**Powered wheelchair driven without hands**

**Who and why**
- We provide mobility equipment for disabled stage performers and research groups, and we build and repair it ourselves.
- A performer needs both hands free while driving. Ordinary power chairs tie one hand to the controls.

**Goals**
- Rider drives, steers and stops with both hands free. A normal hand control and computer commands over RS-232 also work.
- Stops by itself if the rider slumps, leaves the seat or comes loose from the control.
- A helper's stop button cuts the drive without relying on software.
- Can be pushed with the power off.
- Sideways transfer without tools.

**Targets**
- 20 chairs a year
- Rider and luggage: 115 kg
- At least 5 km/h, and 10 km on the level per charge
- Slopes of 10°, steps of 50 mm
- At most 1,100 mm long and 700 mm wide, everything fitted
- Turns round within a 1,700 mm circle
- At most 63 kg with its equipment; comes apart by hand for a car
- Seat height adjustable by 40 mm or more

**Loads**
- Kerb shocks of 5 g at full load
- 875 N push-up on an armrest (ISO 7176-8)
- 300 N sideways at an armrest's front
- 500 N rearward at the top of the backrest
- 1,000 N from someone standing on the footrest

**Environment**
- Stages, corridors and pavements; splashes from wet ground

**Must carry**
- Power station, 296 × 190 × 190 mm, 6 kg, 12 V
- Computer, 112 × 117 × 51 mm
- Two depth cameras, 124 mm long, 1/4-20 thread, looking forward
- Laser scanner, 76 mm across, with a view over the backrest
- 4-inch display within the rider's reach

**Cost**
- A premium product. Function and easy repair come before price, but 20 a year must carry any set-up cost.

**Design reasoning**

**1. What the drive and frame must bear**

I size everything for 188 kg: 115 kg of payload and 73 kg of chair, as I estimate it.

- With the mass 190 mm ahead of the rear axle and a 600 mm wheelbase, the rear axle carries 410/600 = 68%, or 1,260 N. The front carries 584 N.
- 5 g then means about 3 kN on each rear wheel and 3 kN on the front axle. One front wheel may meet the kerb first, so its own parts must bear the whole 3 kN.
- A 10° slope needs 188 × 9.81 × sin 10° × 0.1325 / 2 = 21 N m a wheel, plus 2.4 for rolling.
- A 50 mm step puts the load 104 mm behind the edge for a 265 mm wheel: 630 × 0.104 / (1 − 0.104/0.6) = 79 N m. It is 85 if the mass sits 30 mm further back.

**2. Turning on the spot: driven rear wheels, omni wheels in front**

Two rear wheels drive and steer by their speed difference, so the nose must move sideways freely. Castors are the usual answer. To climb 50 mm they would need wheels of about 250 mm. With 40 mm of trail each sweeps a 330 mm circle, and two of these leave no room for feet within 700 mm. Fixed 250 mm omni wheels need no swing room. Each has six large and six small rubber rollers.

The price is that only the rear wheels hold the nose on a cross slope. At 10° that takes 188 × 9.81 × sin 10° × 0.19 / 0.496 × 0.1325 = 16 N m a wheel, which the drives have.

**3. Drive units that can also be pushed**

A worm gear would hold on a slope but could not be pushed. I use two spur stages of 14 to 76 teeth, 29.5 to 1.

- The frameless motor gives 1.25 N m rated: 1.25 × 29.5 × 0.95 = 35 N m at the wheel, against 23.
- At 58 A for 5 s it gives 3.3 N m, or 92 at the wheel, against 79 to 85.
- 3,500 rpm gives 5.9 km/h.
- The 2.5 N m spring-applied brake holds 74 N m. A lever and Bowden cable on each side release it.
- Two 6005 bearings stand 30 mm apart, with the tyre's middle 14 mm beyond the outer one. That one carries 3 × 44/30 = 4.4 kN, against a static rating of about 6.5.

Gears and shafts are 42CrMo4. The case and lid are 6061, each with the bores that align its shafts made in one set-up.

Each drive hangs on a 12 mm trailing plate with an inclined spring and oil damper. The wheel moves 15 mm and the spring 32 mm.

**4. Two bases that part by hand**

Two 20 mm bars of the front base slide into jaws on the rear frame. The jaws carry the load; a sprung hook only stops the bars from sliding out. A hook that carried the load would have to be far heavier, because 1.5 kN a side, 488 mm ahead of the rear bar, puts 1.5 × 488/53 = 13.8 kN on the upper jaw. The 5 mm side plates are therefore doubled by 8 mm there.

The front rails are 28 × 5 mm tube. Where the gusset ends, 1.5 kN × 344 mm on a section of 1,787 mm³ gives 289 MPa, against 355 for S355.

An aluminium frame would be lighter. Its welds soften to less than half that strength, so rails and jaws would need more than twice the section modulus, and steel is easier to weld again in a repair. I choose welded S355 for both bases; the weight it adds stays open (section 11).

The seat drops on a 40 mm chromed post and a lever clamps it. The post has three heights, 25 mm apart.

**5. Reading the rider's lean**

An inertial sensor on the chest cannot by itself tell a 10° slope from a 10° lean, and full speed lies at 10 to 12°. I measure the chest against the backrest instead. A sprung reel pays out a wire to a chest band and swivels after it.

- The first 15 mm mean stop, 40 mm is full speed, and beyond 50 mm the chair ramps to a stop.
- 40 mm sideways is the full turn. Two nods select a slow reverse.
- A magnet frees the wire at 15 N. The reel then draws it back, which reads as stop.
- A mat under the cushion reports an empty seat.

The stop button's contact feeds the main relay, the gate drivers' enable and the transistors that hold both brakes off, so no software is involved.

**6. Arms that clear the seat**

Each arm turns 90° back on a hollow spindle, through which its wiring passes. A sprung 8 mm pin locks it forward. A push of 875 N at the armrest tube's end, 80 mm behind the pivot, gives 70 N m, or about 2.5 kN on the pin: 50 MPa in shear.

**7. Where the equipment goes**

- The power station lies low under the front of the seat, on a tray over the front rails.
- Cameras stand upright just ahead of the arms. The display is on the left arm.
- The computer rides on a rear carrier. The scanner stands on a mast above the backrest.
- The 25.3 V, 10.5 Ah drive battery slides into the back of the column, with the controller on the other side of the same bulkhead.

**8. Making 20 a year**

- **Laser-cut, bent and welded S355:** frames. Pivot and pin holes are finished in line after welding.
- **Turning and milling:** drives, hubs and axles.
- **PA12 powder printing:** covers, fenders and arm shells. Their curved, handed shapes would each need a mould.
- **Folded or flat 5052 sheet:** seat pan, tray, shelves and carrier.
- **Simple moulds:** 480 roller treads a year, and the foam pads.
- **Bought:** motors, brakes, bearings, dampers, tyres, joystick, reel and battery.

**9. Cables**

- Seat wiring runs down the column and parts at one bayonet connector. It lies in a bow that pays out 50 mm when the post is raised.
- Drive cables pass a 40 mm hole in each side plate. The brake wires make a wide loop that follows the suspension.
- Two leads from the power station are unplugged before the seat comes off.

**10. Assembly and service**

1. Weld and coat the frames.
2. Fit brake levers, controller, battery dock and post to the rear frame.
3. Slide in the front frame, fit the latch, then the column covers.
4. Build motors and gearboxes. The layshaft's bearing in the case lies behind the output gear, so it goes in before that gear.
5. Bolt the drives to their swing arms, fit these and the wheels, plug in from below and shut the hatch.
6. Build the omni wheels and fit them, then the tray and power station.
7. Build up the seat, lower it on the post and lock it. Bolt on the lap belt. The battery goes in last.

The controller comes out through the bottom hatch.

**11. Check against the brief**

- **Quantity:** only treads and pads need moulds. Whether 20 chairs a year carry these has still to be costed, as has the price.
- **Payload:** drives sized for it; the complete chair is to be tested.
- **Speed:** met, 5.9 km/h.
- **Range:** 36 N over 10 km is 100 Wh at the wheels, from a 266 Wh pack. The soft tyres will need more than 36 N; half as much again would make it 150 Wh. To be tested.
- **10° slope:** met, 23 of 35 N m; the brakes hold 74 against 21.
- **50 mm step:** torque not yet shown. 92 N m is only 8% above 85, on an estimated mass and efficiency, and the last stage's module 1 teeth, which bear 92 / 0.038 = 2.4 kN, have still to be checked. On a hard edge the rear tyres need a grip of tan 51.5° = 1.26, so the chair needs a run-up or a tyre that wraps the edge. Rubber seldom grips beyond 1, so the tyres are soft, with lugs 8 mm deep, at some cost in range. To be tested. If they slip, a grip of 1 needs wheels of 2 × 50 / (1 − cos 45°) = 341 mm, and a lower gear, as these take at least 95 N m each.
- **Length:** met, 1,097 mm over the anti-tip rollers. **Width:** met, about 615 mm over display and camera.
- **Turning circle:** met, 1,532 mm.
- **Mass:** missed, about 73 kg against 63. This is the price of the steel frames. The seat frame must change to aluminium and other steel be thinned where its stress allows; the sections and welds for this have still to be worked out. But the seat frame's 840 cm³ of steel weigh only 6.6 kg, of which aluminium saves 6.6 × (1 − 2.7/7.85) = 4.3 at most, and stronger rails and jaws add weight again. I don't expect to lose all 10 kg: may the chair be heavier?
- **Comes apart by hand:** met, by the latch, the seat's lever and three plugs; whether one person can lift each piece into a car is to be tested. **Seat height:** met, 50 mm.
- **Kerb shock:** missed on one front wheel, otherwise to be tested. After rails and jaws, the roller supports have the least margin. A blow on one front wheel also twists the frame. The nearer rail then takes most of the 3 kN, yet yields at 355 × 1,787 / 344 = 1.84 kN, and its jaw, which bears 330 MPa at 1.5 kN, yields at 1.61 kN: rails and jaws must be made stronger for that share, at some weight. How the frame shares the blow, and the sections that follow from it, have still to be worked out.
- **Armrest push-up:** lock pin met, 50 MPa against some 200 for plain C45. Pushed at its end, the tube bears 875 N × 272 mm / 753 mm³ = 316 MPa of 355 at its weld, so the whole arm is to be tested.
- **Sideways at the armrest:** to be tested; the steel ends before the printed front does.
- **Backrest:** met, 250 N × 330 mm / 770 mm³ = 107 MPa of 355 in each tube.
- **Footrest:** met over the axle, 500 N × 242 mm / 854 mm³ = 142 MPa of 355. The front edge is to be tested.
- **Hands-free drive and automatic stops:** to be tested with riders. **Hand control and RS-232:** provided.
- **Helper's stop:** met. It drops the brakes without a ramp, so a rider who cannot brace needs a lap belt. One is bolted to the seat rails of every chair.
- **Pushing:** met with both brake levers raised. There are no push handles; the helper pushes on the backrest's top tube. **Transfer:** met; turned back by hand, the arms rise above the cushion only over its rear 60 mm.
- **Splashes:** drives, controller and sensor board are sealed, to be tested. The sensor board under the seat has its own hood on a gasket, as water could falsify the lean signal. The power station, computer, hub and converters aren't sealed, and need hoods if spray reaches them in that test.
- **Equipment:** all carried. The display, 430 mm ahead of the rider's back and 295 mm to the left, is within reach. The scanner clears the backrest, but the rider's back hides part of its forward view, and its mast may hide a little on the left.

The anti-tip rollers stand 320 mm behind the axle. At 210 mm they would land at 21°, and I estimate the balance point only 5° beyond, which also needs a test. On a 10° slope the wheels also touch the ground 132.5 × sin 10° = 23 mm ahead of the axle, so it comes at about 13°, before such rollers would land. At 320 mm they land at about 13.5°. For this reach their brackets are 8 mm thick and 46 mm high at the root: 3 kN × 242 mm / 2,821 mm³ = 257 MPa. The rollers touch about 300 mm behind the wheels, so they should hold the chair even if it passes its balance point a few degrees sooner. With the springs right down they stand 74 − 15 × 920/600 = 51 mm up, barely clear of a 50 mm step. The soft tyres can flatten by more than that 1 mm, which the rollers' height has still to allow for. Both are to be tested.

The model below still lacks the lighter seat frame, the thinner steel elsewhere, the stronger rails and jaws and the anti-tip rollers' added height, and these hold up its release.

design.py (build123d, millimetres) builds the pieces and their assembly, and ends with product, the parts list, where each made piece names the folder of its shop programs. Its other words: bodies: what moves as one, the first standing still; joins: how the copies of a body hold; joints: a tree, each at 0 in the pose drawn; stops: copies that meet at the end of a range; loops: pins that close a linkage; couples: gears, screws, belts and cables; followers: pushed along until they touch; rolls: how it runs on the floor; springs: their two ends; cables: drawn only; order: each copy with the way it comes from, and how far; show: about six seconds of the product at work; along: threaded on before the wire is fixed; carries: the load of its use; yearly: how many are made in a year; spec: the ratings, loads, sizes and flows of such a product; drives: what moves each axis; tools: tool points with their payload. Part 1 of 6:

FILE: design.py
"""Power wheelchair robot: two driven rear wheels, two omni wheels, and a kit for hands-free control.

The origin is on the floor under the middle of the rear axle. The chair faces -x, and its left side is -y.
Pieces that are drawn in side view have x rearward, y up and z outward on the left side.
"""
import math
from functools import cache

from build123d import *


# ---- Axes
SIDES = (-1, 1)  # left, right
TYRE_D, TYRE_W = 265, 48
AXLE_Z = TYRE_D / 2
WHEELBASE, OMNI_R = 600, 125
SWING_PIVOT, SWING_RANGE, PIVOT_D, SLEEVE_D = (-70, 92), 13, 25, 34  # 15 mm of wheel travel
POST_X, POST_D, POST_WALL, POST_PLAY = -190, 40, 4, 0.1
ARM_PIVOT, ARM_LEN, ARM_RISE, ARM_RANGE = (POST_X, 355), 360, 49, 90

# ---- Rear frame; n runs across the column toward its back, u up along it
COLUMN_LEAN, COLUMN_FRONT, COLUMN_BACK, COLUMN_HALF, COLUMN_TOP, COLUMN_FLOOR = 40, 34, 179, 75, 335, 68
WALL = 3  # of the printed covers
CHEEK_Y, CHEEK_T, JAW_T = 51, 5, 8  # side plates, and the doublers on their jaws
CHEEK_OUT = CHEEK_Y + CHEEK_T
JAW_OUT = CHEEK_OUT + JAW_T
BULKHEAD_N, BULKHEAD_T, BULKHEAD_U, BULKHEAD_TABS = 97, 4, (40, 285), (90, 175, 260)
SADDLE_Z, SOCKET_Z, SOCKET_D = (290, 319), (280, 337), 50
POST_Z, HEIGHT_BOLT_Z, HEIGHT_PITCH, SEAT_KEY_Z = (215, 430), 308, 25, 422
POST_NOTCH = (8.2, SEAT_KEY_Z - POST_Z[0] - 1)  # width and middle of its floor
PINCH_Z, PINCH_X, PINCH_T, PINCH_MITRE, SLIT_W, SEAT_SLIT_L = (289, 353), -32, 15, 22, 4, 46  # both sockets are slit, and drawn shut on the post by two lugs
PINCH_Y = (SLIT_W / 2, SLIT_W / 2 + PINCH_T)
COVER_SCREWS, JAW_SCREW = [(-95, 308), (56, 150)], (-150, 138)
HATCH_X, HATCH_SCREWS = (0, 68), [(x, s * 63) for s in SIDES for x in (14, 52)]  # the controller comes out downward here
HAND_HOLE_U = (190, 272)  # under the column: a hand reaches the controller's upper plugs and screws
DRIVE_CABLE_HOLE, DRIVE_CABLE_D, TRUNK_X = (-49, 137), 40, -126  # the motor's plug, 33 across its corners, passes the grommet
PLATE_WINDOWS = [(138, 108, 138, 40), (138, 228, 268, 40), (68, 232, 300, 30)]  # n, from u, to u, width
PLATE_FOOT_WINDOW, BULKHEAD_WINDOW = ((-18, 97), (12, 97), 28), (140, 205, -32, 32, 10)
# The anti-tip rollers stand 74 above the floor, and 51 with the springs right down: they just clear a kerb of 50. They land at 13.5 degrees, as the balance point comes at about 13 on a slope of 10
TIP_AXLE, TIP_D, TIP_T, TIP_ROOT, TIP_LAP, TIP_TIE_T = (320, 99), 50, 8, (88, 134), 34, 3
PLATE_END, COLUMN_END, DISH_D, DISH_Y = 78, 92, 76, 69.5
CONTROLLER_U, BOARD_L, BOARD_W, BOARD_T, BOARD_LIFT, SPREADER_T = 147, 170, 90, 1.6, 4, 5
BOARD_HOLES = [(x, y) for x in (-80, 0, 80) for y in (-40, 40)]
MOTOR_PLUG, SIGNAL_PLUG, BATTERY_PLUG, SEAT_PLUG, MAIN_FUSE = (-68, 21.5), (21, 37.5), (76, -22), (76, 16), (53, -32)
CONTROLLER_SCREWS, HOOD_SCREWS = [(x, y) for x in (-96, 96) for y in (-36, 36)], [(-96, 0), (96, 0)]
BATTERY_N, BATTERY_U, BATTERY_W, CONTACT_U, DOCK_SCREWS, DOCK_SUNK = 105, (70, 275), 96, 260, [(100, 0), (220, 0)], 1.5
CONTACT_SCREWS, CONTACT_FLOAT, CONTACT_SPACER = [(0, -24), (0, 24)], 1.3, 5.2  # the connector floats on two spacers, and finds the pack by its lead-in
PACK_PLAY, CATCH_BARB, CATCH_LEDGE = 1.2, 2.5, 56  # pack and dock together stray by 1.1
BULKHEAD_SCREWS = [(CONTROLLER_U + x, y) for x, y in CONTROLLER_SCREWS] + [(CONTACT_U + x, y) for x, y in CONTACT_SCREWS]

# ---- Coupling of the two bases, and the brake release
# A kerb's 3 kN on the front axle (5 g) put 13.8 kN on each upper jaw and 650 N m into each rail with its gusset
BAR_D, BAR_X, RAIL_Z, COLLAR_WALL = 20, (-112, -165), 112, 2.5
LATCH_PIVOT, LATCH_PIN, LATCH_RANGE, LATCH_T, LATCH_HALF, LATCH_TOP = (-122, 133), (8, 20), 27, 4, 50.2, 18
LATCH_REST, REST_PIN = (-93, 154.8), (6, 26)  # carries the lever while the bases are apart
NOSE_PLATE_Z, NOSE_PLATE_T, LATCH_SPRINGS = 114, 3, [(-92, -25), (-92, 25)]
LATCH_SPRING = dict(wire=1, outer=10, active_coils=10, free_length=37, fitted_length=30)
RELEASE_X, RELEASE_Y, RELEASE_Z, RELEASE_RANGE, RELEASE_STOP_R, RELEASE_T = -84, 90, 124, 35, 12, 3
RELEASE_NIPPLE, NIPPLE_D, RELEASE_SHOULDER = (-3, -13), 5, 5.1  # the lever draws 8 mm of wire, and its disc springs hold it by 1.4 N m against 1
RELEASE_WIRE, SHEATH_D, FERRULE_D, FERRULE_L, FERRULE_CUP = 1.2, 2.5, 4, 5, 3
SHEATH_STOP = (RELEASE_X + CHEEK_T / 2, RELEASE_Z + RELEASE_NIPPLE[1])

# ---- Drive unit; z is outward from the gear case's joint face
DRIVE_Y = 168
MODULE, PINION_TEETH, GEAR_TEETH, SHIFT, BACKLASH = 1, 14, 76, 0.3, 0.06
STAGE = GEAR_TEETH / PINION_TEETH
LAY_X = MODULE * (PINION_TEETH + GEAR_TEETH) / 2
CASE_HALF, CASE_H, CASE_NOSE, CASE_NOSE_D, POCKET_R, POCKET_H = 50, 42, 80, 58, 41, 30
# Two 6005, 30 apart, with the tyre's middle 14 beyond the outer one: a kerb's 3 kN put 4.4 kN on it, against a static rating of 6.5
OUTPUT_BEARING, OUTPUT_BEARINGS_Z, SEAT_END, SHAFT_SEAL, LAY_BEARINGS = 6005, (POCKET_H, 60), 72, (30, 40, 7), (608, 6000)
GEAR_SEAT, GEAR_BOSS, GEAR_GROOVE = 22, 32, (21, 13.7, 15)  # DIN 471 on 22 mm: diameter, from, to
CASE_SCREWS = [(x, y) for x in (-38, LAY_X + 38) for y in (-38, 38)]
CASE_DOWELS = [(-44, -26), (LAY_X + 44, 26)]
SEAL_R, SEAL_GROOVE, SEAL_SECTION = 45.5, (3, 1.2), (2, 1.5)  # width and depth; the lid bears on the case metal to metal
RETAINER_SCREWS = [(0, -29), (0, 29)]
GASKET_SHEET, GASKET_T = 0.6, 0.5  # as cut, and squeezed
LID_T, SWING_T, END_FLOAT, LAY_SEAT = 10.5, 12, 0.3, 7.5
# The layshaft's 6000 bearing lies behind the output gear, so it goes in first; an anvil backs its inner ring through the case while the shaft is pressed in
ANVIL_WAY, CASE_CAP_SEAT, CASE_CAP_T, CASE_CAP_PLAY = 21, 2.2, 2, 0.3  # a cap then shuts the way, sunk under the rear fender
MOTOR_FACE = -LID_T
SWING_Y = DRIVE_Y + MOTOR_FACE - SWING_T
MOTOR_PILOT, STATOR_D, STATOR_Z, STACK_L, BRAKE_L = 32, 70, MOTOR_FACE - 9, 18, 29
TAIL_Z = STATOR_Z - STACK_L - 7
MOTOR_LEAD_Z, SHIELD_Z, BRAKE_Z = TAIL_Z + 3, TAIL_Z - 2.5, TAIL_Z - 8.5
TIE_R, BRAKE_R, BRAKE_COVER_R, MOTOR_DOWEL_R = 40.5, 24, 39, 23
MOTOR_LEAD_DROP, ARMATURE_Z, BRAKE_LIFT, BRAKE_COVER_L = 17, -5, 0.15, 43
# The encoder's magnet stands in a brass holder, 12 from the steel shaft and outside the brake's bore, 1 from the chip
ENCODER_LIFT, ENCODER_MAGNET, SPIGOT_D, SPIGOT_Z = 5, (6, 2.5), 6, (BRAKE_Z - 17.5, BRAKE_Z - 11.5)
ENCODER_Z = BRAKE_Z - BRAKE_L - ENCODER_LIFT
MAGNET_Z = ENCODER_Z + 2
FORK_PIVOT, FORK_WIRE_X, FORK_RANGE, FORK_ARM_Z, FORK_ARM_T, FORK_ROOM_Z = (5, -12), -36.5, 5, -21.5, 3, FERRULE_L - BRAKE_COVER_L  # the brake's release fork, from the brake's mounting face
# The fork takes 3.6 mm of wire at 26 N. This spring, caged at 36 N, takes the lever's other 4.4, so that the wire may be that much too long
RELEASE_SPRING, OVERTRAVEL = dict(wire=1.1, outer=7, active_coils=8, free_length=21.5, fitted_length=17.5), 4.4
HUB_Z, HUB_D, WEB_Z, HUB_END, WHEEL_BOLT_R, CLIP_R = 81, 60, 88, 93, 24, 65
TYRE_Z, RIM_D, RIM_FLANGE_D, BEAD_SQUEEZE, RING_T, RING_SCREW_R, SIPES = 56, 180, 194, 2, 3, 86, 48
KEYS = {"Brake key": (2, 8, 2.8, BRAKE_Z - 5), "Gear key": (6, 14, 7.5, 22.5)}  # width, length, floor, middle

# ---- Suspension strut; its upper eye stands beside the column cover
STRUT_FOOT, STRUT_LEN, STRUT_RISE, STUD_BASE, STUD_PIN = (85, 128), 141, 47.5, 29, 25.5
STRUT_Y = CHEEK_OUT + STUD_BASE + STUD_PIN / 2
STRUT_SEAT, STRUT_STROKE = 19, 32.2
ROAD_SPRING = dict(wire=5.5, outer=38, active_coils=8.5, free_length=106, fitted_length=STRUT_LEN - 2 * STRUT_SEAT)  # 32 N/mm: the rated load takes a fifth of the stroke, and 5 g all of it

# ---- Front base
RAIL_D, RAIL_WALL, RAIL_BEND, RAIL_Y = 28, 5, 60, 93  # the kerb load gives 290 MPa where the gusset ends
GUSSET_T, GUSSET_DROP, APRON_X, APRON_T = 6, 24, (-222, -187), 2
GUSSET_Y = RAIL_Y - RAIL_D / 2 - GUSSET_T
KNUCKLE, KNUCKLE_Y, KNUCKLE_H, DECK_Z = 35, 183, 48, 102
RAIL_PATH = [(-96, -RAIL_Y, RAIL_Z), (-400, -RAIL_Y, RAIL_Z), (-500, -165, 124), (KNUCKLE / 2 - WHEELBASE, -165, 124)]
HOOP, HOOP_WALL, HOOP_BEND = 20, 1.5, 40
HOOP_HALF = [(-715, 130), (-492.6, 130), (-445, 95.7)]
HOOP_PATH = [(x, y, 0) for x, y in HOOP_HALF] + [(x, -y, 0) for x, y in HOOP_HALF[::-1]]
BEARER_X, BEARER_T, BEAM_H, BEAM_WALL, DECK_SCREW_Y = (-520, -690), 4, 15, 2, 90
CROSS_PLATE_X, CROSS_PLATE_W, CROSS_PLATE_T, TRAY_SCREW_Y = -233, 46, 5, 60
FENDER_SCREWS, DOME_SCREWS = [(-11, 18), (11, 18)], [(-75, 5), (0, 85), (62, 52)]

# ---- Omni wheel; z is outward from the knuckle
OMNI_MID, PAIRS, SUPPORT_T = 59, 6, 12
LARGE_AT, LARGE_HALF, LARGE_CORE, LARGE_SEAT = 96, 28, 22.5, 10
SMALL_AT, SMALL_HALF, SMALL_CORE = 107, 26, 11
# Every roller runs on two dry bushes that bear 11 kN each; a kerb's 3 kN on the end of a large roller put 6.6 kN on one
ROLLER_BUSH, ROLLER_FLANGE, ROLLER_SHIM, ROLLER_PLAY, ROLLER_FLOAT = (10, 12, 9), (18, 1), (10, 16, 0.5), 0.05, 0.1
AXLE_SCREW, SMALL_AXLE_HALF, AXLE_FLAT, AXLE_PEG = 30, 33.4, 6, (7, 3.5)
SUPPORT_SCREW, DRUM_R, COVER_PEGS = (6.5, 57), 48, [(-36, 0), (36, 0)]
GROOVES = (-16.5, -5.5, 5.5, 16.5)
HUB_BEARINGS, STUB_FLATS = (41, 64), (19, 30)  # across flats, and where they begin

# ---- Seat; v runs rearward from the back frame, w up along it
SEAT_Z, SEAT_TUBE, SEAT_HALF, SEAT_X = 403, (20, 40, 2), 195, (-440, 4)
CROSS_TUBES_X, END_TUBE = (POST_X - 35, POST_X + 35), (20, 30, 1.5)
PAN_Z, PAN_T, PAN_X = SEAT_Z + SEAT_TUBE[1], 2.5, (-458, -42)
END_TUBES_X = (-420, PAN_X[1] - END_TUBE[0] / 2)  # the rear one lies under the pan's edge
BELT_ANCHOR_X, BELT_LEAN, BELT_L, BELT_W, BELT_T, BELT_SLEEVE = -100, 30, 216, 38, 2, (8.4, 14, 20)  # the lap belt; its sleeves keep the M8 bolts from crushing the seat rails
PAN_SCREWS_X, HINGE_COVER_X, RAIL_MID = (-350, -80), (-28, -8), SEAT_Z + SEAT_TUBE[1] / 2
HANGER_T, HINGE_T = 6, 4
BACK_FOOT, BACK_LEAN, BACK_D, BACK_WALL, BACK_BEND, BACK_HALF = (18, 425), 8, 25, 2, 50, 158.5
BACK_PATH = [(0, -BACK_HALF, -15), (0, -BACK_HALF, 385), (0, BACK_HALF, 385), (0, BACK_HALF, -15)]
BACK_BOLTS_W, BACK_SCREWS_W, BAG_SCREW_W, SHELF_SCREW_W = (5, 55), (175, 305), 150, 240

# ---- Arms; z is outward from the inner face
ARM_Y, ARM_W, ARM_SEAM, POD_D, POD_IN = 240, 98, 22, 108, -22
CORE_T, BOSS_D, BOSS_PILOT, STOP_R, BOSS_SCREW_R = 4, 64, 36, 25, 25
SPINE_W, SPINE_H, SPINE_T, JOURNAL_D, SPINDLE_BORE, SPINDLE_NOTCH = 40, 18, 2, PIVOT_D - 0.08, 18, (12, 16)  # the bore passes a USB plug; notch: width and middle
LUG_U, LUG_W, LUG_T, LOCK_Z, LOCK_STROKE, LOCK_HOLE = 33, 25, 12, -13, 8, 8.2
REST_U, REST_D, REST_WALL, REST_BEND, REST_Z, REST_END = 320, 22, 3, 45, 325, 80
CAMERA_AT, CAMERA_Z, CAMERA_SCREWS = (-303, 173), 11.5, (139, 167)
KNOB_Z, POD_TOP = 1, 56
CAMERA_LEAD_U, DISPLAY_LEAD_U, LEAD_Z = 195, 240, 19

# ---- Kit
STATION_X, STATION_HALF, STATION_H, STATION_FOOT = (-452, -262), 148, 190, 3.5
STATION_FEET = [(x, s * 115) for x in (-380, -300) for s in SIDES]  # they stand in holes of the tray, so that it can't slide out of its strap
SHEET_T = 2.5
EDGE_BREAK = 0.3  # brushed onto the panels that are too long for the tumbler
TRAY_X, TRAY_Z, TRAY_DROP, TRAY_SADDLE_X, STRAP_X, STRAP_T = (-400, -163), RAIL_Z + RAIL_D / 2 + CROSS_PLATE_T, 37, -355, -284, 1.5
RACK_X, RACK_Z, RACK_TOP, RACK_BOLTS_Z, PROFILE = -390, 349, 440, (413, 433), 20
RACK_BOLTS = [(RACK_X, z) for z in RACK_BOLTS_Z]
RACK_UNITS = {"Serial converter": (-333, -160), "USB hub": (-385, 130), "DC converter": (-370, -55)}
UNIT_SCREWS = [(0, -22), (0, 22)]
SENSOR_BOARD_AT, SENSOR_BOARD, SENSOR_BOARD_HOLES = (-335, 35), (76, 60), [(x, y) for x in (-33, 33) for y in (-25, 25)]
PUCK_AT, PUCK_D, PUCK_H, PUCK_SCREWS = (-350, 82), 36, 18, [(0, -10), (0, 10)]
SENSOR_MODULE, LEAN_PLUG, SENSOR_HOOD_H, SENSOR_LEAD_Z = (-10, -10), (26, 13), 22, BOARD_LIFT + BOARD_T + 7
SHELF_W, SHELF_T, BOX_V, BOX_Y, BOX_H = 260, 3, (19, 93), (-210, -92), 96
BOX_SCREWS, STOP_AT = [(56, -190), (56, -110)], (56, -155)
BOX_LID_SCREWS = [(v, w) for v in (BOX_V[0] + 7, BOX_V[1] - 7) for w in (7, BOX_H - 7)]
MAST_AT, MAST_H, SCANNER_AT, SCANNER_W, SCANNER_ARM_T = (76, -70), 198, (86, 0), 436, 10
CARRIER_Z, CARRIER_Y, STAY_AT, STAY_RISE, STAY_PITCH, COMPUTER_AT = 300, 175, (152, 338), 65, 40, (80, -113)
BAND_X, BAND_HALF, BAND_R, BAND_Z, BAND_W, BAND_T, BAND_TAIL, BUCKLE_BAR = (-305, -7), 172, 105, 712, 50, 3, 28, 35
BUCKLE_KEEPERS = ((45, 53), (53,))  # right, left
# A sprung reel behind the backrest pays out a wire to the band, and swivels after it: the wire's length and bearing tell where the chest is.
# The chair drives only in a narrow window of lean, LEAN_LAW: it stands up to the first length (4 degrees of the trunk) and has full speed at the second (10 to 12 degrees).
# Past the third (13 to 15 degrees, a slump), or once the chest has been still for 3 s, it ramps to a stop, and stays so until the rider sits back and nods. 40 mm sideways is the full turn.
# Two nods select reverse, which is one fixed crawl of 1 km/h, so that the rider's lag adds nothing to it.
# An open or dropped band is drawn back to the pad, and an empty seat opens the seat switch: both stop the chair.
LEAN_AT, LEAN_LAW, LEAN_STROKE, LEAN_RANGE, LEAN_EARS, LEAN_PEG, PEG_D = (36, 0), (15, 40, 50), 150, 30, 18, 24, 6
HIP_Z, TRUNK_SWAY = 520, 13  # the rider's trunk sways about the hips, as far as the pods leave room
REEL, REEL_V, REEL_FLOOR, REEL_SCREWS, WIRE_H, NOZZLE_L = (40, 40, 24), 10, 5, [(30, -24), (30, 24)], 22, 30  # from the swivel's axis and the shelf's top
GUIDE, BARB_L = (4, 6), 8  # a hose on the reel's nozzle leads the wire through the back pad
CLIP_V, BUTTON_L, GUARD_SCREWS, SEAT_SWITCH_AT = -52, 8, [(28, -44), (28, 44)], (-110, 0)

# ---- Standard parts; machine screws, stub axles and nuts that have no other lock are set with medium thread locker
TRIPOD = 6.35  # 1/4-20 UNC
PITCH = {3: 0.5, 4: 0.7, 5: 0.8, 6: 1, TRIPOD: 1.27, 8: 1.25, 10: 1.5, 12: 1.75}
HEADS = {"ISO4762": {3: (5.5, 3), 4: (7, 4), 5: (8.5, 5), 6: (10, 6), 8: (13, 8)},
         "ISO7380": {3: (5.7, 1.65), 4: (7.6, 2.2), 5: (9.5, 2.75), 6: (10.5, 3.3), 8: (14, 4.4)},
         "TAPPING": {2.9: (5.5, 2.4), 3.5: (6.6, 2.9), 4.2: (8, 3.5)}}
NUTS = {3: (5.5, 2.4, 4), 5: (8, 4.7, 6.2), 6: (10, 5.2, 7), 8: (13, 6.8, 9.2), 10: (16, 8.4, 11.4), 12: (18, 10.8, 14)}
BEARINGS = {608: (8, 22, 7, 12.5), 6000: (10, 26, 8, 15.1), 6002: (15, 32, 9, 20.4), 6005: (25, 47, 12, 32)}
TIGHT, SNUG = 0.01, 0.005  # on the ring of a bearing that is pressed: m5 or M7, and k5 on 8 mm
CUT, KEEP = Mode.SUBTRACT, Mode.INTERSECT
CENTRE = [(0, 0)]


# ======== Points and features

def polar(r, angle, about=(0, 0)):
    return about[0] + r * math.cos(math.radians(angle)), about[1] + r * math.sin(math.radians(angle))


def ring_of(r, count, start=0):
    return [polar(r, start + 360 * k / count) for k in range(count)]


def turn(point, angle, about=(0, 0)):
    """A point of a frame that is turned by angle and has its origin at about."""
    return polar(point[1], angle + 90, polar(point[0], angle, about))


def from_(origin, point):
    return point[0] - origin[0], point[1] - origin[1]


def on_column(n, u):
    return turn((n, u), COLUMN_LEAN)


def on_arm(u, v=0):
    return turn((u, v), 180 - ARM_RISE)


def on_back(v, w):
    return turn((v, w), -BACK_LEAN, BACK_FOOT)


STRUT_TOP = polar(STRUT_LEN, 180 - STRUT_RISE, STRUT_FOOT)
POD = on_arm(ARM_LEN)
REST_KNEE = on_arm(REST_U, (on_arm(REST_U)[1] - REST_Z) / math.cos(math.radians(ARM_RISE)))
REST_PATH = [(*on_arm(REST_U, 22), 0), (*REST_KNEE, 0), (REST_END, REST_Z, 0)]
REST_OUT = WALL + 1 + REST_D / 2


def outline(*corners):
    """A polygon; a corner with a third number is rounded to that radius."""
    points, runs = [Vector(c[:2]) for c in corners], []
    for k, (corner, point) in enumerate(zip(corners, points)):
        if len(corner) == 2:
            runs.append([point])
            continue
        back, on = (points[k - 1] - point).normalized(), (points[(k + 1) % len(points)] - point).normalized()
        half, r = math.acos(back.dot(on)) / 2, corner[2]
        runs.append([point + back * (r / math.tan(half)), point + (back + on).normalized() * (r / math.sin(half) - r), point + on * (r / math.tan(half))])
    with BuildSketch() as sketch:
        with BuildLine():
            for k, run in enumerate(runs):
                if (run[0] - runs[k - 1][-1]).length > 1e-6:
                    assert (run[0] - runs[k - 1][-1]).dot(points[k] - points[k - 1]) > 0, f"no room for the radius at {corners[k]}"
                    Line(runs[k - 1][-1], run[0])
                if len(run) == 3:
                    ThreePointArc(*run)
        make_face()
    return sketch.sketch


def panel(x0, x1, y0, y1, r=0):
    with BuildSketch() as sketch:
        with Locations(((x0 + x1) / 2, (y0 + y1) / 2)):
            RectangleRounded(abs(x1 - x0), abs(y1 - y0), r) if r else Rectangle(abs(x1 - x0), abs(y1 - y0))
    return sketch.sketch


def slot(a, b, width):
    with BuildSketch() as sketch:
        SlotCenterPoint(((a[0] + b[0]) / 2, (a[1] + b[1]) / 2), b, width)
    return sketch.sketch


def arc_slot(r, start, sweep_by, width, about=(0, 0)):
    with BuildSketch() as sketch:
        with BuildLine():
            for side in (-1, 1):
                CenterArc(about, r + side * width / 2, start, sweep_by)
            for angle, way in ((start, -90), (start + sweep_by, 90)):
                ThreePointArc(polar(r - width / 2, angle, about), polar(width / 2, angle + way, polar(r, angle, about)), polar(r + width / 2, angle, about))
        make_face()
    return sketch.sketch


def prism(sketch, z0, z1, plane=Plane.XY, mode=Mode.ADD):
    extrude(plane.offset(z0) * sketch, amount=z1 - z0, dir=plane.z_dir, mode=mode)


def rods(d, z0, z1, at=CENTRE, plane=Plane.XY, mode=Mode.ADD):
    with BuildSketch() as sketch:
        with Locations(*at):
            Circle(d / 2)
    prism(sketch.sketch, z0, z1, plane, mode)


def holes(d, z0, z1, at=CENTRE, plane=Plane.XY):
    rods(d, z0, z1, at, plane, CUT)


def turned(*corners, at=CENTRE, plane=Plane.XY, mode=Mode.ADD, arc=(0, 360)):
    """Revolves the half section (radius, z) about the plane's normal through each point."""
    section = Rot(Z=arc[0]) * (Plane.XZ * outline(*corners))
    for point in at:
        place = plane.location * Pos(*point)
        revolve(place * section, Axis(place.position, plane.z_dir), arc[1] - arc[0], mode=mode)


def stepped(start, *steps, lead=0.5, inside=False):
    """The half section of steps (diameter, end), with a lead-in on every outside corner."""
    radii = [None] + [d / 2 for d, _ in steps] + [None]
    ends, way, corners = [start] + [z for _, z in steps], -1 if inside else 1, []
    for k in range(1, len(steps) + 1):
        r, z0, z1 = radii[k], ends[k - 1], ends[k]
        free = [other is None or way * (r - other) > lead for other in (radii[k - 1], radii[k + 1])]
        corners += [(r - way * lead, z0), (r, z0 + lead)] if free[0] else [(r, z0)]
        corners += [(r, z1 - lead), (r - way * lead, z1)] if free[1] else [(r, z1)]
    return [(0, start), *corners, (0, ends[-1])]


def shaft(start, *steps, lead=0.5):
    turned(*stepped(start, *steps, lead=lead))


def bore(start, *steps, lead=0.5):
    turned(*stepped(start, *steps, lead=lead, inside=True), mode=CUT)


def bearing_seat(d, face, depth, at):
    turned((0, face), (d / 2 + 0.3, face), (d / 2, face + math.copysign(0.3, depth)), (d / 2, face + depth), (0, face + depth), at=at, mode=CUT)


def blind(d, face, depth, at=CENTRE, plane=Plane.XY):
    """Drilled holes that end in the drill's point; a negative depth goes down."""
    turned((0, face), (d / 2, face), (d / 2, face + depth), (0, face + depth + math.copysign(0.3 * d, depth)), at=at, plane=plane, mode=CUT)


def tap_drill(d):
    return round(d - PITCH[d] + 0.01, 1)


def tapped(d, face, depth, at=CENTRE, plane=Plane.XY):
    """Blind threads, drilled three pitches deeper."""
    blind(tap_drill(d), face, depth + math.copysign(3 * PITCH[d], depth), at, plane)
    holes(d, face, face + depth, at, plane)


def countersunk(d, face, through, at):
    """For ISO 10642 screws."""
    r = round(1.13 * d, 1) / 2
    turned((0, face), (2 * r, face), (r, face - r), (r, face - through), (0, face - through), at=at, mode=CUT)


def skin(sections, plane=Plane.XY, mode=Mode.ADD):
    """A smooth body through (height, sketch) sections."""
    loft([(plane.offset(z) * sketch).face() for z, sketch in sections], mode=mode)


def bent(path, radius, section, mode=Mode.ADD):
    with BuildLine() as line:
        FilletPolyline(*path, radius=radius)
    heading = Vector(path[1]) - Vector(path[0])
    sweep((Plane(path[0], z_dir=heading) * section).face(), line.wire(), mode=mode)


def tube_section(d, wall):
    with BuildSketch() as sketch:
        Circle(d / 2)
        Circle(d / 2 - wall, mode=CUT)
    return sketch.sketch


def box_section(w, h, wall):
    with BuildSketch() as sketch:
        RectangleRounded(w, h, 1.5 * wall)
        RectangleRounded(w - 2 * wall, h - 2 * wall, 0.5 * wall, mode=CUT)
    return sketch.sketch


def channel(half, web, edge, t, r):
    """The section of a U of sheet: outside of the web at y = web, free edges at y = edge."""
    under = web + math.copysign(t, edge - web)
    return outline((-half, edge), (-half, web, r + t), (half, web, r + t), (half, edge), (half - t, edge), (half - t, under, r), (t - half, under, r), (t - half, edge))


def break_edges(sheet, t, by):
    """Breaks the cut edges on both faces of a sheet t thick; 0 leaves them as the laser does."""
    normals = {}
    for face in sheet.faces():
        for edge in face.edges():
            normals.setdefault(edge, []).append(face.normal_at(edge @ 0.5))
    if by:
        chamfer([edge for edge, sides in normals.items() if abs(sides[0].dot(sides[-1])) < 0.5 and abs(edge.length - t) > 0.001], by)


def teeth(count, shift):
    """Involute spur teeth, 20 degrees, one centred on +x."""
    pressure, pitch_r = math.radians(20), MODULE * count / 2
    base, tip, root = pitch_r * math.cos(pressure), pitch_r + MODULE * (1 + shift), pitch_r - MODULE * (1.25 - shift)
    thick = MODULE * (math.pi / 2 + 2 * shift * math.tan(pressure)) - BACKLASH

    def half(r):
        roll = math.acos(min(base / r, 1))
        return math.degrees(thick / 2 / pitch_r + math.tan(pressure) - pressure - math.tan(roll) + roll)

    low = max(base, root)
    with BuildSketch() as sketch:
        with BuildLine():
            for k in range(count):
                middle = 360 * k / count
                for way in (-1, 1):
                    ThreePointArc(*[polar(r, middle + way * half(r)) for r in (low, (low + tip) / 2, tip)])
                    if root < low:
                        Line(polar(root, middle + way * half(low)), polar(low, middle + way * half(low)))
                Line(polar(tip, middle - half(tip)), polar(tip, middle + half(tip)))
                Line(polar(root, middle + half(low)), polar(root, middle + 360 / count - half(low)))
        make_face()
    return sketch.sketch


def key_seat(name):
    width, length, floor, middle = KEYS[name]
    prism(slot((0, middle - (length - width) / 2), (0, middle + (length - width) / 2), width), floor, floor + 2 * width, Plane.YZ, CUT)


def other_hand(piece, about=Plane.XY):
    with BuildPart() as part:
        add(piece)
        mirror(about=about, mode=Mode.REPLACE)
    return part.part


# ======== Standard parts

@cache
def make_screw(standard):
    """A screw by its name, such as ISO4762 M5x16."""
    kind, size = standard.split()
    d, length = map(float, size.lstrip("M").split("x"))
    with BuildPart() as screw:
        if kind == "ISO10642":
            top = 0
            turned((0, 0), (1.12 * d, 0), (d / 2, -0.62 * d), (d / 2, 0.1 * d - length), (0.4 * d, -length), (0, -length))
        else:
            head, top = HEADS[kind][d]
            tip = [(0.1 * d, -length), (d / 2, 0.8 * d - length)] if kind == "TAPPING" else [(0.4 * d, -length), (d / 2, 0.1 * d - length)]
            crown = [(head / 2, 0.9 * top), (0.45 * head, top)] if kind == "ISO4762" else [(head / 2, 0.25 * top), (0.42 * head, 0.65 * top), (0.28 * head, top)]
            turned((0, -length), *tip, (d / 2, 0), (head / 2, 0), *crown, (0, top))
        with BuildSketch(Plane.XY.offset(top)):
            if kind == "TAPPING":
                Rectangle(0.9 * d, 0.22 * d)
                Rectangle(0.22 * d, 0.9 * d)
            else:
                RegularPolygon((0.4 if kind == "ISO4762" else 0.31) * d, 6, major_radius=False)
        extrude(amount=-0.4 * d, mode=CUT)
    return screw.part


@cache
def make_nut(d, nylon=False, thin=False):
    flats, high, top = NUTS[d]
    with BuildPart() as nut:
        with BuildSketch():
            RegularPolygon(flats / 2, 6, major_radius=False)
        extrude(amount=d / 2 if thin else high)
        if nylon:
            rods(0.9 * flats, high, top)
        holes(d, 0, top)
    return nut.part


@cache
def make_ring(inside, outside, high):
    """A washer, a spacer, or the room of a coil spring."""
    with BuildPart() as ring:
        rods(outside, 0, high)
        holes(inside, 0, high)
    return ring.part


@cache
def make_pin(d, length):
    with BuildPart() as pin:
        shaft(0, (d, length), lead=0.1 * d)
    return pin.part


def make_spring_pin(d, length, wall):
    """ISO 8752, as it sits in its hole; the slot lies in the line of the load."""
    with BuildPart() as pin:
        shaft(0, (d, length), lead=wall / 2)
        holes(d - 2 * wall, 0, length)
        prism(panel(-d, 0, -0.5, 0.5), 0, length, mode=CUT)
    return pin.part


def make_inner_ring(number):
    d, _, width, shoulder = BEARINGS[number]
    return make_ring(d, shoulder, width)


def make_outer_ring(number):
    _, outside, width, shoulder = BEARINGS[number]
    return make_ring(shoulder + 0.2, outside, width)


@cache
def make_shoulder_screw(d, length, thread, thread_l, head, head_h):
    """ISO 7379; the shoulder's end lies on z = 0."""
    with BuildPart() as screw:
        shaft(-thread_l, (thread, 0), (d - 0.04, length), (head, length + head_h), lead=0.3)
        with BuildSketch(Plane.XY.offset(length + head_h)):
            RegularPolygon(d / 4, 6, major_radius=False)
        extrude(amount=-4, mode=CUT)
    return screw.part


@cache
def make_release_screw():
    """DIN 923 M5 x 5; the shoulder's end lies on z = 0."""
    top = RELEASE_SHOULDER + 2.7
    with BuildPart() as screw:
        shaft(-7, (5, 0), (7, RELEASE_SHOULDER), (11, top), lead=0.3)
        prism(panel(-0.6, 0.6, -6, 6), top - 1.3, top, mode=CUT)
    return screw.part


@cache
def make_key(name):
    """DIN 6885 A, lying in its seat."""
    width, length, floor, middle = KEYS[name]
    with BuildPart() as key:
        prism(slot((0, middle - (length - width) / 2), (0, middle + (length - width) / 2), width), floor, floor + width, Plane.YZ)
    return key.part


@cache
def make_circlip(groove):
    """DIN 471, as it sits in a groove of this diameter."""
    with BuildPart() as ring:
        prism(tube_section(groove + 6, 3), 0, 1.2)
        prism(panel(0, 20, -1, 1), 0, 1.2, mode=CUT)
    return ring.part


@cache
def make_tube_plug(d, wall):
    """The tube's end lies on z = 0."""
    with BuildPart() as plug:
        shaft(-5.5, (d - 2 * wall + 0.1, 0), (d, 2.5), lead=0.8)
        holes(d - 2 * wall - 3, -5.5, 0)
    return plug.part


@cache
def make_grommet(bore_d, hole, wall):
    """In a wall from z = -wall to 0."""
    with BuildPart() as grommet:
        shaft(-wall - 1.5, (hole + 3, -wall), (hole, 0), (hole + 3, 1.5))
        holes(bore_d, -wall - 1.5, 1.5)
    return grommet.part


def coil(spring):
    return make_ring(spring["outer"] - 2 * spring["wire"], spring["outer"], spring["fitted_length"])


# ======== Covers of the rear base

def column_body(inset):
    """The leaning column, less inset all round."""
    along = Plane((0, 0, 0), x_dir=(*on_column(1, 0), 0), z_dir=(*on_column(0, 1), 0))
    rows = [(-80, 2, 18), (100, 0, 21), (280, 0, 25), (460, 1, 31)]  # u, what the sides draw in, corner radius
    with BuildPart() as body:
        skin([(u, panel(COLUMN_FRONT + inset, COLUMN_BACK - inset, less + inset - COLUMN_HALF, COLUMN_HALF - less - inset, r - inset)) for u, less, r in rows], along)
        prism(outline((-260, COLUMN_FLOOR + inset), (COLUMN_END - inset, COLUMN_FLOOR + inset, 22 - inset), (COLUMN_END - inset, COLUMN_TOP - inset), (-260, COLUMN_TOP - inset)), -90, 90, mode=KEEP)
    return body.part


def cheek(inset):
    """The side of the cover over the upper jaw; it is open below."""
    return outline((inset - 181, 127 - inset), (inset - 181, 143 - 0.6 * inset, 11 - inset), (-98, 183 - 1.1 * inset), (-40, 150), (-40, 127 - inset))


@cache
def make_left_column_cover():
    level, back = Plane.ZX, Plane((0, 0, 0), x_dir=(*on_column(0, 1), 0), z_dir=(*on_column(1, 0), 0))
    motor_way = (0, AXLE_Z), turn(from_(SWING_PIVOT, (0, AXLE_Z)), SWING_RANGE, SWING_PIVOT)
    with BuildPart() as cover:
        prism(cheek(0), CHEEK_Y, COLUMN_HALF - 3)
        chamfer(cover.edges().group_by(Axis.Z)[-1].sort_by(Axis.Y)[1:], 3)
        prism(outline((-133, 166), (-107, 179, 18), (-119, 204), (-100, 204), (-90, 166)), CHEEK_Y, JAW_OUT + 2.5)  # blend from the cheek into the column
        add(column_body(0))
        prism(arc_slot(84, 112, 58, 9, (0, AXLE_Z)), COLUMN_HALF - 8, COLUMN_HALF + 2)  # ridge round the motor cover
        prism(arc_slot(19, 55, 155, 6, STRUT_TOP), COLUMN_HALF - 2, COLUMN_HALF + 2)  # brow over the spring
        add(column_body(WALL), mode=CUT)
        split(bisect_by=Plane.XY.offset(0.2), keep=Keep.TOP)
        prism(outline((-200, 60), (-200, 188), (-90, 188), (-20, 100), (0, 60)), 0, CHEEK_Y, mode=CUT)  # mouth of the coupling
        prism(outline((-100, 60), (-100, 150), (-60, 150), (-20, 100), (0, 60)), 0, CHEEK_OUT + 0.5, mode=CUT)
        prism(cheek(WALL), 0, COLUMN_HALF - 3 - WALL, mode=CUT)
        prism(outline((-110, 100), (-110, 173), (-105, 178), (-105, 186), (-108, 194), (-70, 194), (-44, 110), (-44, 100)), 0, JAW_OUT + 0.5, mode=CUT)  # round the doubler
        rods(16, JAW_OUT, COLUMN_HALF - 3, [JAW_SCREW])
        holes(11, JAW_OUT + 5, 80, [JAW_SCREW])
        prism(slot(*motor_way, DISH_D + 2 * WALL), DISH_Y - WALL, COLUMN_HALF - 1)  # dished for the motor's end
        rods(16, CHEEK_OUT, COLUMN_HALF - 2, COVER_SCREWS)
        prism(slot(*motor_way, DISH_D), DISH_Y, 80, mode=CUT)
        prism(panel(BATTERY_U[0] - 1, BATTERY_U[1] + 11, -BATTERY_W / 2 - 1, BATTERY_W / 2 + 1, 4), COLUMN_BACK - 20, COLUMN_BACK + 5, back, CUT)
        prism(panel(-10, HATCH_X[1] - 2, COLUMN_FLOOR, COLUMN_FLOOR + WALL), 0, CHEEK_Y + 1, mode=CUT)
        prism(panel(PLATE_END, COLUMN_END + 1, TIP_ROOT[0] - 1, TIP_ROOT[1] + 1), 0, CHEEK_OUT + TIP_T + 1, mode=CUT)  # the anti-tip brackets come through
        bosses = [(y, x) for x, y in HATCH_SCREWS[2:]]
        rods(9, COLUMN_FLOOR + 1, COLUMN_FLOOR + 13, bosses, level)
        holes(2.8, COLUMN_FLOOR, COLUMN_FLOOR + 13, bosses, level)
        holes(20, CHEEK_OUT, 80, [(POST_X, HEIGHT_BOLT_Z)])  # for the key and socket that set the seat's height
        holes(SOCKET_D + 1, 250, COLUMN_TOP, [(0, POST_X)], level)
        holes(10, COLUMN_TOP - 5, COLUMN_TOP, [(0, TRUNK_X)], level)
        prism(panel(*HAND_HOLE_U, -44, 44, 10), COLUMN_FRONT - 1, COLUMN_FRONT + WALL + 1, back, CUT)
        for a, b in (((62, 205), (62, 372)), ((62, 205), (118, 205)), ((153, 70), (153, 160)), ((153, 212), (153, 295))):  # seams of the side panel and of the back
            prism(slot(on_column(*a), on_column(*b), 1.2), COLUMN_HALF - 1.2, COLUMN_HALF + 1, mode=CUT)
        holes(11, CHEEK_OUT + 5, 80, COVER_SCREWS)
        holes(5.5, CHEEK_OUT, 80, [*COVER_SCREWS, JAW_SCREW])
        holes(22, CHEEK_OUT, 80, [STRUT_TOP])
        holes(DRIVE_CABLE_D, CHEEK_OUT, 80, [DRIVE_CABLE_HOLE])
        holes(DRIVE_CABLE_D + 4, CHEEK_OUT, CHEEK_OUT + 2, [DRIVE_CABLE_HOLE])
        prism(panel(RELEASE_X - 9, RELEASE_X + 6, RELEASE_Z - 13, RELEASE_Z + 13), 40, 80, mode=CUT)
    return cover.part


@cache
def make_right_column_cover():
    return other_hand(make_left_column_cover())


@cache
def make_service_hatch():
    with BuildPart() as hatch:
        prism(panel(*HATCH_X, -70, 70, 6), -SHEET_T, 0)
        holes(4, -SHEET_T, 0, HATCH_SCREWS)
    return hatch.part


def motor_cover_body(inset, start):
    """Straight over the motor, then flaring out to the wheel."""
    rows = [(-20, 64, 112, 72, 56), (-2, 66, 113, 75, 61), (14, 79, 116, 83, 74), (27, 96, 120, 96, 90), (37, 113, 126, 113, 109), (45, 131, 132, 131, 129)]  # z, front, rear, height, corner
    sections = [(z, panel(inset * (1 + k * k / 14) - front, rear - inset * (1 + k / 10), inset * (1 + k * k / 14) - high, high - inset * (1 + k * k / 14), r - inset * (1 + k * k / 14)))
                for k, (z, front, rear, high, r) in enumerate(rows)]
    with BuildPart() as body:
        skin(sections)
        prism(sections[0][1], start, rows[0][0])
    return body.part


@cache
def make_left_rear_fender():
    inner = COLUMN_HALF + 3 - DRIVE_Y
    foot = from_((0, AXLE_Z), STRUT_FOOT)
    strut = Plane((*foot, STRUT_Y - DRIVE_Y), x_dir=(0, 0, 1), z_dir=(*polar(1, 178 - STRUT_RISE), 0))
    with BuildPart() as room:
        add(motor_cover_body(WALL, inner - 1))
        split(bisect_by=Plane.XY.offset(CASE_H), keep=Keep.BOTTOM)
    with BuildPart() as fender:
        add(motor_cover_body(0, inner))
        rods(254, inner - 1, 50, mode=KEEP)  # the flare ends in a seam, with no feather edge
        turned((120, 44), (128, 44), (141, 53, 14), (143, 80, 60), (140, 99), (137, 98.5), (140, 80, 57), (138, 55, 11), (127, 47), (120, 47), arc=(43, 195))
        add(room.part, mode=CUT)
        prism(panel(-160, 160, -160, -22), inner - 1, 110, mode=CUT)
        prism(panel(-160, 0, -160, -12), inner - 1, MOTOR_FACE + 2, mode=CUT)  # over the swing arm
        prism(slot((-40, 0), (0, 0), 50), 0, STRUT_LEN + 20, strut, CUT)  # the spring comes through
        holes(HUB_D + 1, CASE_H - 1, CASE_H + 5)
        holes(6.6, CASE_H - 1, CASE_H + 5, CASE_SCREWS[1::2])
    return fender.part


@cache
def make_right_rear_fender():
    return other_hand(make_left_rear_fender())


@cache
def make_tyre():
    r, z0, z1, middle = TYRE_D / 2, TYRE_Z, TYRE_Z + TYRE_W, TYRE_Z + TYRE_W / 2
    seat, lip = RIM_D / 2 - 2, RIM_FLANGE_D / 2 + 0.5  # stretched onto the rim
    with BuildPart() as tyre:
        turned((seat, z0), (108, z0, 30), (r, z0 + 1, 13), (r, z1 - 1, 13), (110, z1, 30), (lip, z1 - 1), (lip, z1 - 4), (seat, z1 - 4))
        for z in (middle - 8, middle + 8):  # tread grooves
            turned((r - 3, z - 1), (r + 1, z - 1.6), (r + 1, z + 1.6), (r - 3, z + 1), mode=CUT)
        turned((116, z1 - 1.2), (117.5, z1 - 1.2), (117.5, z1 + 1), (116, z1 + 1), mode=CUT)
        with BuildSketch(Plane.XY.offset(z0), Plane.XY.offset(z1 - 20)):  # gaps between the lugs, which are 8 deep on both sides of a middle rib
            with PolarLocations(r, SIPES, 180 / SIPES):
                Rectangle(16, 6)
        extrude(amount=20, mode=CUT)
    return tyre.part


@cache
def make_rear_wheel_cover():
    face = [(0, 108), (20, 107.4), (48, 105), (68, 107.5), (82, 107.5), (94, 105.2)]
    with BuildPart() as cover:
        with BuildSketch(Plane.XZ):
            with BuildLine():
                Spline(*face, tangents=((1, 0), (1, -0.3)))
                Polyline(face[-1], (94, 104), (86.7, 104), (86.7, 99), (84.5, 99), (84.5, 104), (70, 105), (48, 102.5), (20, 105), (0, 105), face[0])
            make_face()
        revolve(axis=Axis.Z)
        for angle in (0, 120, 240):  # clips that catch behind the rim's web
            edge = CLIP_R + 5.3
            clip = outline((edge - 2, 106), (edge, 106), (edge, WEB_Z), (edge + 1.5, WEB_Z), (edge - 0.5, WEB_Z - 4), (edge - 2, WEB_Z - 4))
            prism(clip, -2.5, 2.5, Plane.XZ.rotated((0, 0, angle)))
    return cover.part


# ======== Covers of the front base

@cache
def make_left_front_fender():
    with BuildPart() as fender:
        turned((11.3, 0), (124, 0, 12), (131, 21), (128, 21), (122, WALL, 10), (11.3, WALL))
        turned((125.5, 10), (127, 8), (141, 27, 22), (143.5, 60, 80), (138, 84), (135, 83.4), (140.5, 60, 77), (138, 28, 19), arc=(-8, 141))
        prism(panel(-150, 150, -150, -65), -1, 30, mode=CUT)
        holes(5.5, 0, WALL, FENDER_SCREWS)
        holes(4, 0, WALL, DOME_SCREWS)
    return fender.part


@cache
def make_right_front_fender():
    return other_hand(make_left_front_fender())


@cache
def make_left_dome():
    with BuildPart() as dome:
        turned((0, -41), (86, -40), (88, -38), (112, -33, 16), (116, -4), (112, -4), (112, 0), (109, 0), (109, -7), (112.5, -7), (109.3, -30.5, 13), (86, -35.5), (60, -37.5), (0, -38))
        rods(9, -38, 0, DOME_SCREWS)
        holes(2.8, -14, 0, DOME_SCREWS)
        prism(panel(-130, 130, -130, DECK_Z + 1 - OMNI_R), -45, 1, mode=CUT)
        prism(panel(78, 140, -50, 15, 12), -45, 1, mode=CUT)  # the rail comes in
        turned((88, -37.2), (111.3, -32.3, 15.2), (115.2, -4), (118, -4), (118, -42), (88, -42), arc=(28, 28.6), mode=CUT)  # seam above it
    return dome.part


@cache
def make_right_dome():
    return other_hand(make_left_dome())


def hexagon(flats, r):
    return outline(*[(*p, r) for p in ring_of(flats / math.sqrt(3), 6)])


@cache
def make_omni_cover():
    seat = OMNI_MID + SUPPORT_T / 2
    with BuildPart() as cover:
        turned((20.2, 92), (30, 92, 60), (66, 85, 14), (73, 80), (71, 78), (65, 82.4, 12), (30, 89, 57), (23, 89), (23, seat), (20.2, seat))
        with BuildPart(mode=CUT):  # six-sided groove
            prism(hexagon(114, 32), 80, 95)
            prism(hexagon(109, 30), 80, 95, mode=CUT)
            turned((0, 80), (70, 80), (70, 83), (30, 90.8), (0, 90.8), mode=CUT)
        rods(8, seat, 89, COVER_PEGS)
        rods(4.7, seat - 4, seat, COVER_PEGS)
    return cover.part


def tread(axis_r, half, core):
    """Rubber whose outline is an arc of the whole wheel."""
    crown = lambda z: math.sqrt(OMNI_R ** 2 - z ** 2) - axis_r
    with BuildPart() as rubber:
        with BuildSketch(Plane.XZ):
            with BuildLine():
                ThreePointArc((crown(half), -half), (crown(0), 0), (crown(half), half))
                Polyline((crown(half), half), (core, half), (core, -half), (crown(half), -half))
            make_face()
            with Locations(*[(crown(z), z) for z in GROOVES]):
                Circle(1.8, mode=CUT)
        revolve(axis=Axis.Z)
    return rubber.part


@cache
def make_large_tread():
    return tread(LARGE_AT, LARGE_HALF, LARGE_CORE)


@cache
def make_small_tread():
    return tread(SMALL_AT, SMALL_HALF, SMALL_CORE)

@cache
def make_foot_deck():
    """Its origin lies on the bearers, under the front axle."""
    top = Plane((0, 0, 28), x_dir=(math.cos(math.radians(2.3)), 0, -math.sin(math.radians(2.3))), z_dir=(math.sin(math.radians(2.3)), 0, math.cos(math.radians(2.3))))
    half = [(143, 89, 25), (103, 118, 25), (-117, 118), (-117, 139), (-132, 139, 8), (-152, 116, 12)]
    screws = [(x + WHEELBASE, s * DECK_SCREW_Y) for x in BEARER_X for s in SIDES]
    with BuildPart() as deck:
        prism(outline(*half, *[(c[0], -c[1], *c[2:]) for c in half[::-1]]), 0, 40)
        split(bisect_by=top, keep=Keep.BOTTOM)
        chamfer(deck.faces().sort_by(Axis.Z)[-1].edges(), 2)
        for y0, y1 in ((-140, -108), (-68, 68), (108, 140)):  # the lip is undercut between two bumpers
            prism(outline((-153, 19), (-116, 13), (-104, 0), (-153, 0)), y0, y1, Plane.XZ, CUT)
        with BuildSketch(top.offset(-4)):  # pockets between the ribs
            with Locations((14, 0)):
                with GridLocations(44, 40, 5, 4):
                    RectangleRounded(40, 36, 3)
            with Locations((-5, 0)):
                with GridLocations(50, 194, 3, 2):
                    RectangleRounded(46, 30, 3)
        extrude(amount=-40, mode=CUT)
        prism(panel(-138, -122, -58, 58, 5), 0, 40, mode=CUT)  # hand hold
        prism(panel(-113.6, -112.4, -120, 120), -1, 1, top, CUT)  # seam between tread and lip
        with BuildSketch(top):  # studs that fade toward the middle
            for row, size in enumerate(range(10, 3, -1)):
                with Locations(*[(-100 + 20 * k + 10 * (row % 2), s * (102 - 11.5 * row)) for k in range(11) for s in SIDES]):
                    RectangleRounded(size, size, 0.3 * size, rotation=45)
        extrude(amount=1.2)
        holes(3.4, 0, 14, screws)
    return deck.part


# ======== Arm shells

def arm_outline(inset):
    with BuildSketch() as sketch:
        add(slot((0, 0), POD, ARM_W - 2 * inset))
        with Locations(POD):
            Circle(POD_D / 2 - inset)
        fillet([v for v in sketch.vertices() if abs(math.hypot(v.X, v.Y) - ARM_LEN + 20) < 8], 60 + inset)
    return sketch.sketch


CAMERA_HOLES = [(CAMERA_AT[0] + x, CAMERA_AT[1]) for x in CAMERA_SCREWS]
PANEL_EARS = [(70, 29), (170, -29), (285, 29)]  # u and v
PANEL_SCREWS = [on_arm(u, v) for u, v in PANEL_EARS]
REST_WAY = Plane((*on_arm(REST_U), REST_OUT), x_dir=(0, 0, 1), z_dir=(*on_arm(0, -1), 0))
POD_CROWN = Plane((*POD, KNOB_Z), x_dir=(1, 0, 0), z_dir=(0, 1, 0))
CONTROL_SCREWS = [(-14, 0), (14, 0)]


def cable_notch(u, edge):
    prism(slot((0, 0), (10, 0), 5), 40, 55, Plane((*on_arm(u), LEAD_Z), x_dir=(0, 0, 1), z_dir=(*on_arm(0, edge), 0)), CUT)


@cache
def arm_shell():
    r = POD_D / 2
    with BuildPart() as shell:
        prism(arm_outline(0), 0, ARM_SEAM)
        chamfer(shell.edges().group_by(Axis.Z)[0], 2.5)
        turned((0, POD_IN - 1), (34, POD_IN), (35, POD_IN + 2), (39, POD_IN + 2), (40, POD_IN), (r + 0.3, POD_IN + 1, 8), (r + 0.3, ARM_SEAM), (0, ARM_SEAM), at=[POD])
        prism(slot((-4, 0), (4, 0), 32), 44, POD_TOP, POD_CROWN)  # seat of the hand control
        prism(arm_outline(WALL), WALL, ARM_SEAM, mode=CUT)
        turned((0, POD_IN + 4.5), (r - WALL - 0.3, POD_IN + 4.5, 5), (r - WALL - 0.3, WALL + 1), (0, WALL + 1), at=[POD], mode=CUT)
        holes(20.5, 40, POD_TOP, plane=POD_CROWN)
        holes(2.3, 44, POD_TOP, CONTROL_SCREWS, POD_CROWN)
        holes(BOSS_D + 1, 0, WALL)
        prism(outline(*[(*on_arm(u, v), 3) for u, v in ((20, -17), (50, -17), (50, 17), (20, 17))]), 0, WALL, mode=CUT)  # round the lock's lug
        holes(4.6, 0, WALL, PANEL_SCREWS)
        holes(5.5, 0, WALL, CAMERA_HOLES)
        prism(slot((0, 0), (20, 0), REST_D + 1), 20, 70, REST_WAY, CUT)
        cable_notch(CAMERA_LEAD_U, 1)
    return shell.part


@cache
def make_left_arm_shell():
    with BuildPart() as shell:
        add(arm_shell())
        cable_notch(DISPLAY_LEAD_U, -1)
    return shell.part


@cache
def make_right_arm_shell():
    return other_hand(arm_shell())


@cache
def make_left_arm_panel():
    top = ARM_SEAM + 8
    with BuildPart() as lid:
        prism(arm_outline(0), ARM_SEAM, top)
        fillet(lid.edges().group_by(Axis.Z)[-1], 7)
        with BuildPart(mode=CUT):  # groove round the glossy face
            prism(arm_outline(8), top - 0.8, top)
            prism(arm_outline(9.5), top - 0.8, top, mode=CUT)
        turned((0, top - 1), (44, top - 1), (22, top + 4, 90), (0, top + 4), at=[POD])
        prism(arm_outline(WALL + 1), ARM_SEAM, top - WALL, mode=CUT)
        rods(10, WALL + CORE_T, top - 2, PANEL_SCREWS)
        holes(3.4, WALL + CORE_T, ARM_SEAM, PANEL_SCREWS)
        holes(REST_D + 1, 20, 70, plane=REST_WAY)
    return lid.part


@cache
def make_right_arm_panel():
    return other_hand(make_left_arm_panel())



def pillow(rows, plane):
    """A flat-backed pad through rows (place, from, to, thickness, edge radius), with 3 degrees of draft."""
    skin([(at, outline((a, 0), (b, 0), (b - high / 19, high, r), (a + high / 19, high, r))) for at, a, b, high, r in rows], plane)


@cache
def make_cushion():
    rows = [(-456, 180, 16, 10), (-440, 187, 50, 26), (-413, 191, 83, 42), (-374, 193, 102, 50), (-330, 193, 104, 50), (-285, 193, 96, 46), (-242, 193, 81, 38),
            (-200, 193, 67, 29), (-158, 193, 58, 21), (-116, 193, 55, 17), (-76, 193, 54, 16), (-42, 190, 47, 16)]  # x, half width, height, edge
    with BuildPart() as cushion:
        pillow([(x, -half, half, high, r) for x, half, high, r in rows], Plane.YZ)
        prism(outline((-454, -5), (-44, -5), (-50, 120), (-448, 120)), -200, 200, Plane.XZ, KEEP)
        turned((0, 0), (5.5, 0), (5, 4), (0, 4), at=PAN_SCREWS, mode=CUT)
    return cushion.part


def wire_slot(half, width):
    # The lean sensor's wire swings in it, behind the rider
    return slot((SHELF_W + WIRE_H, -half), (SHELF_W + WIRE_H, half), width)
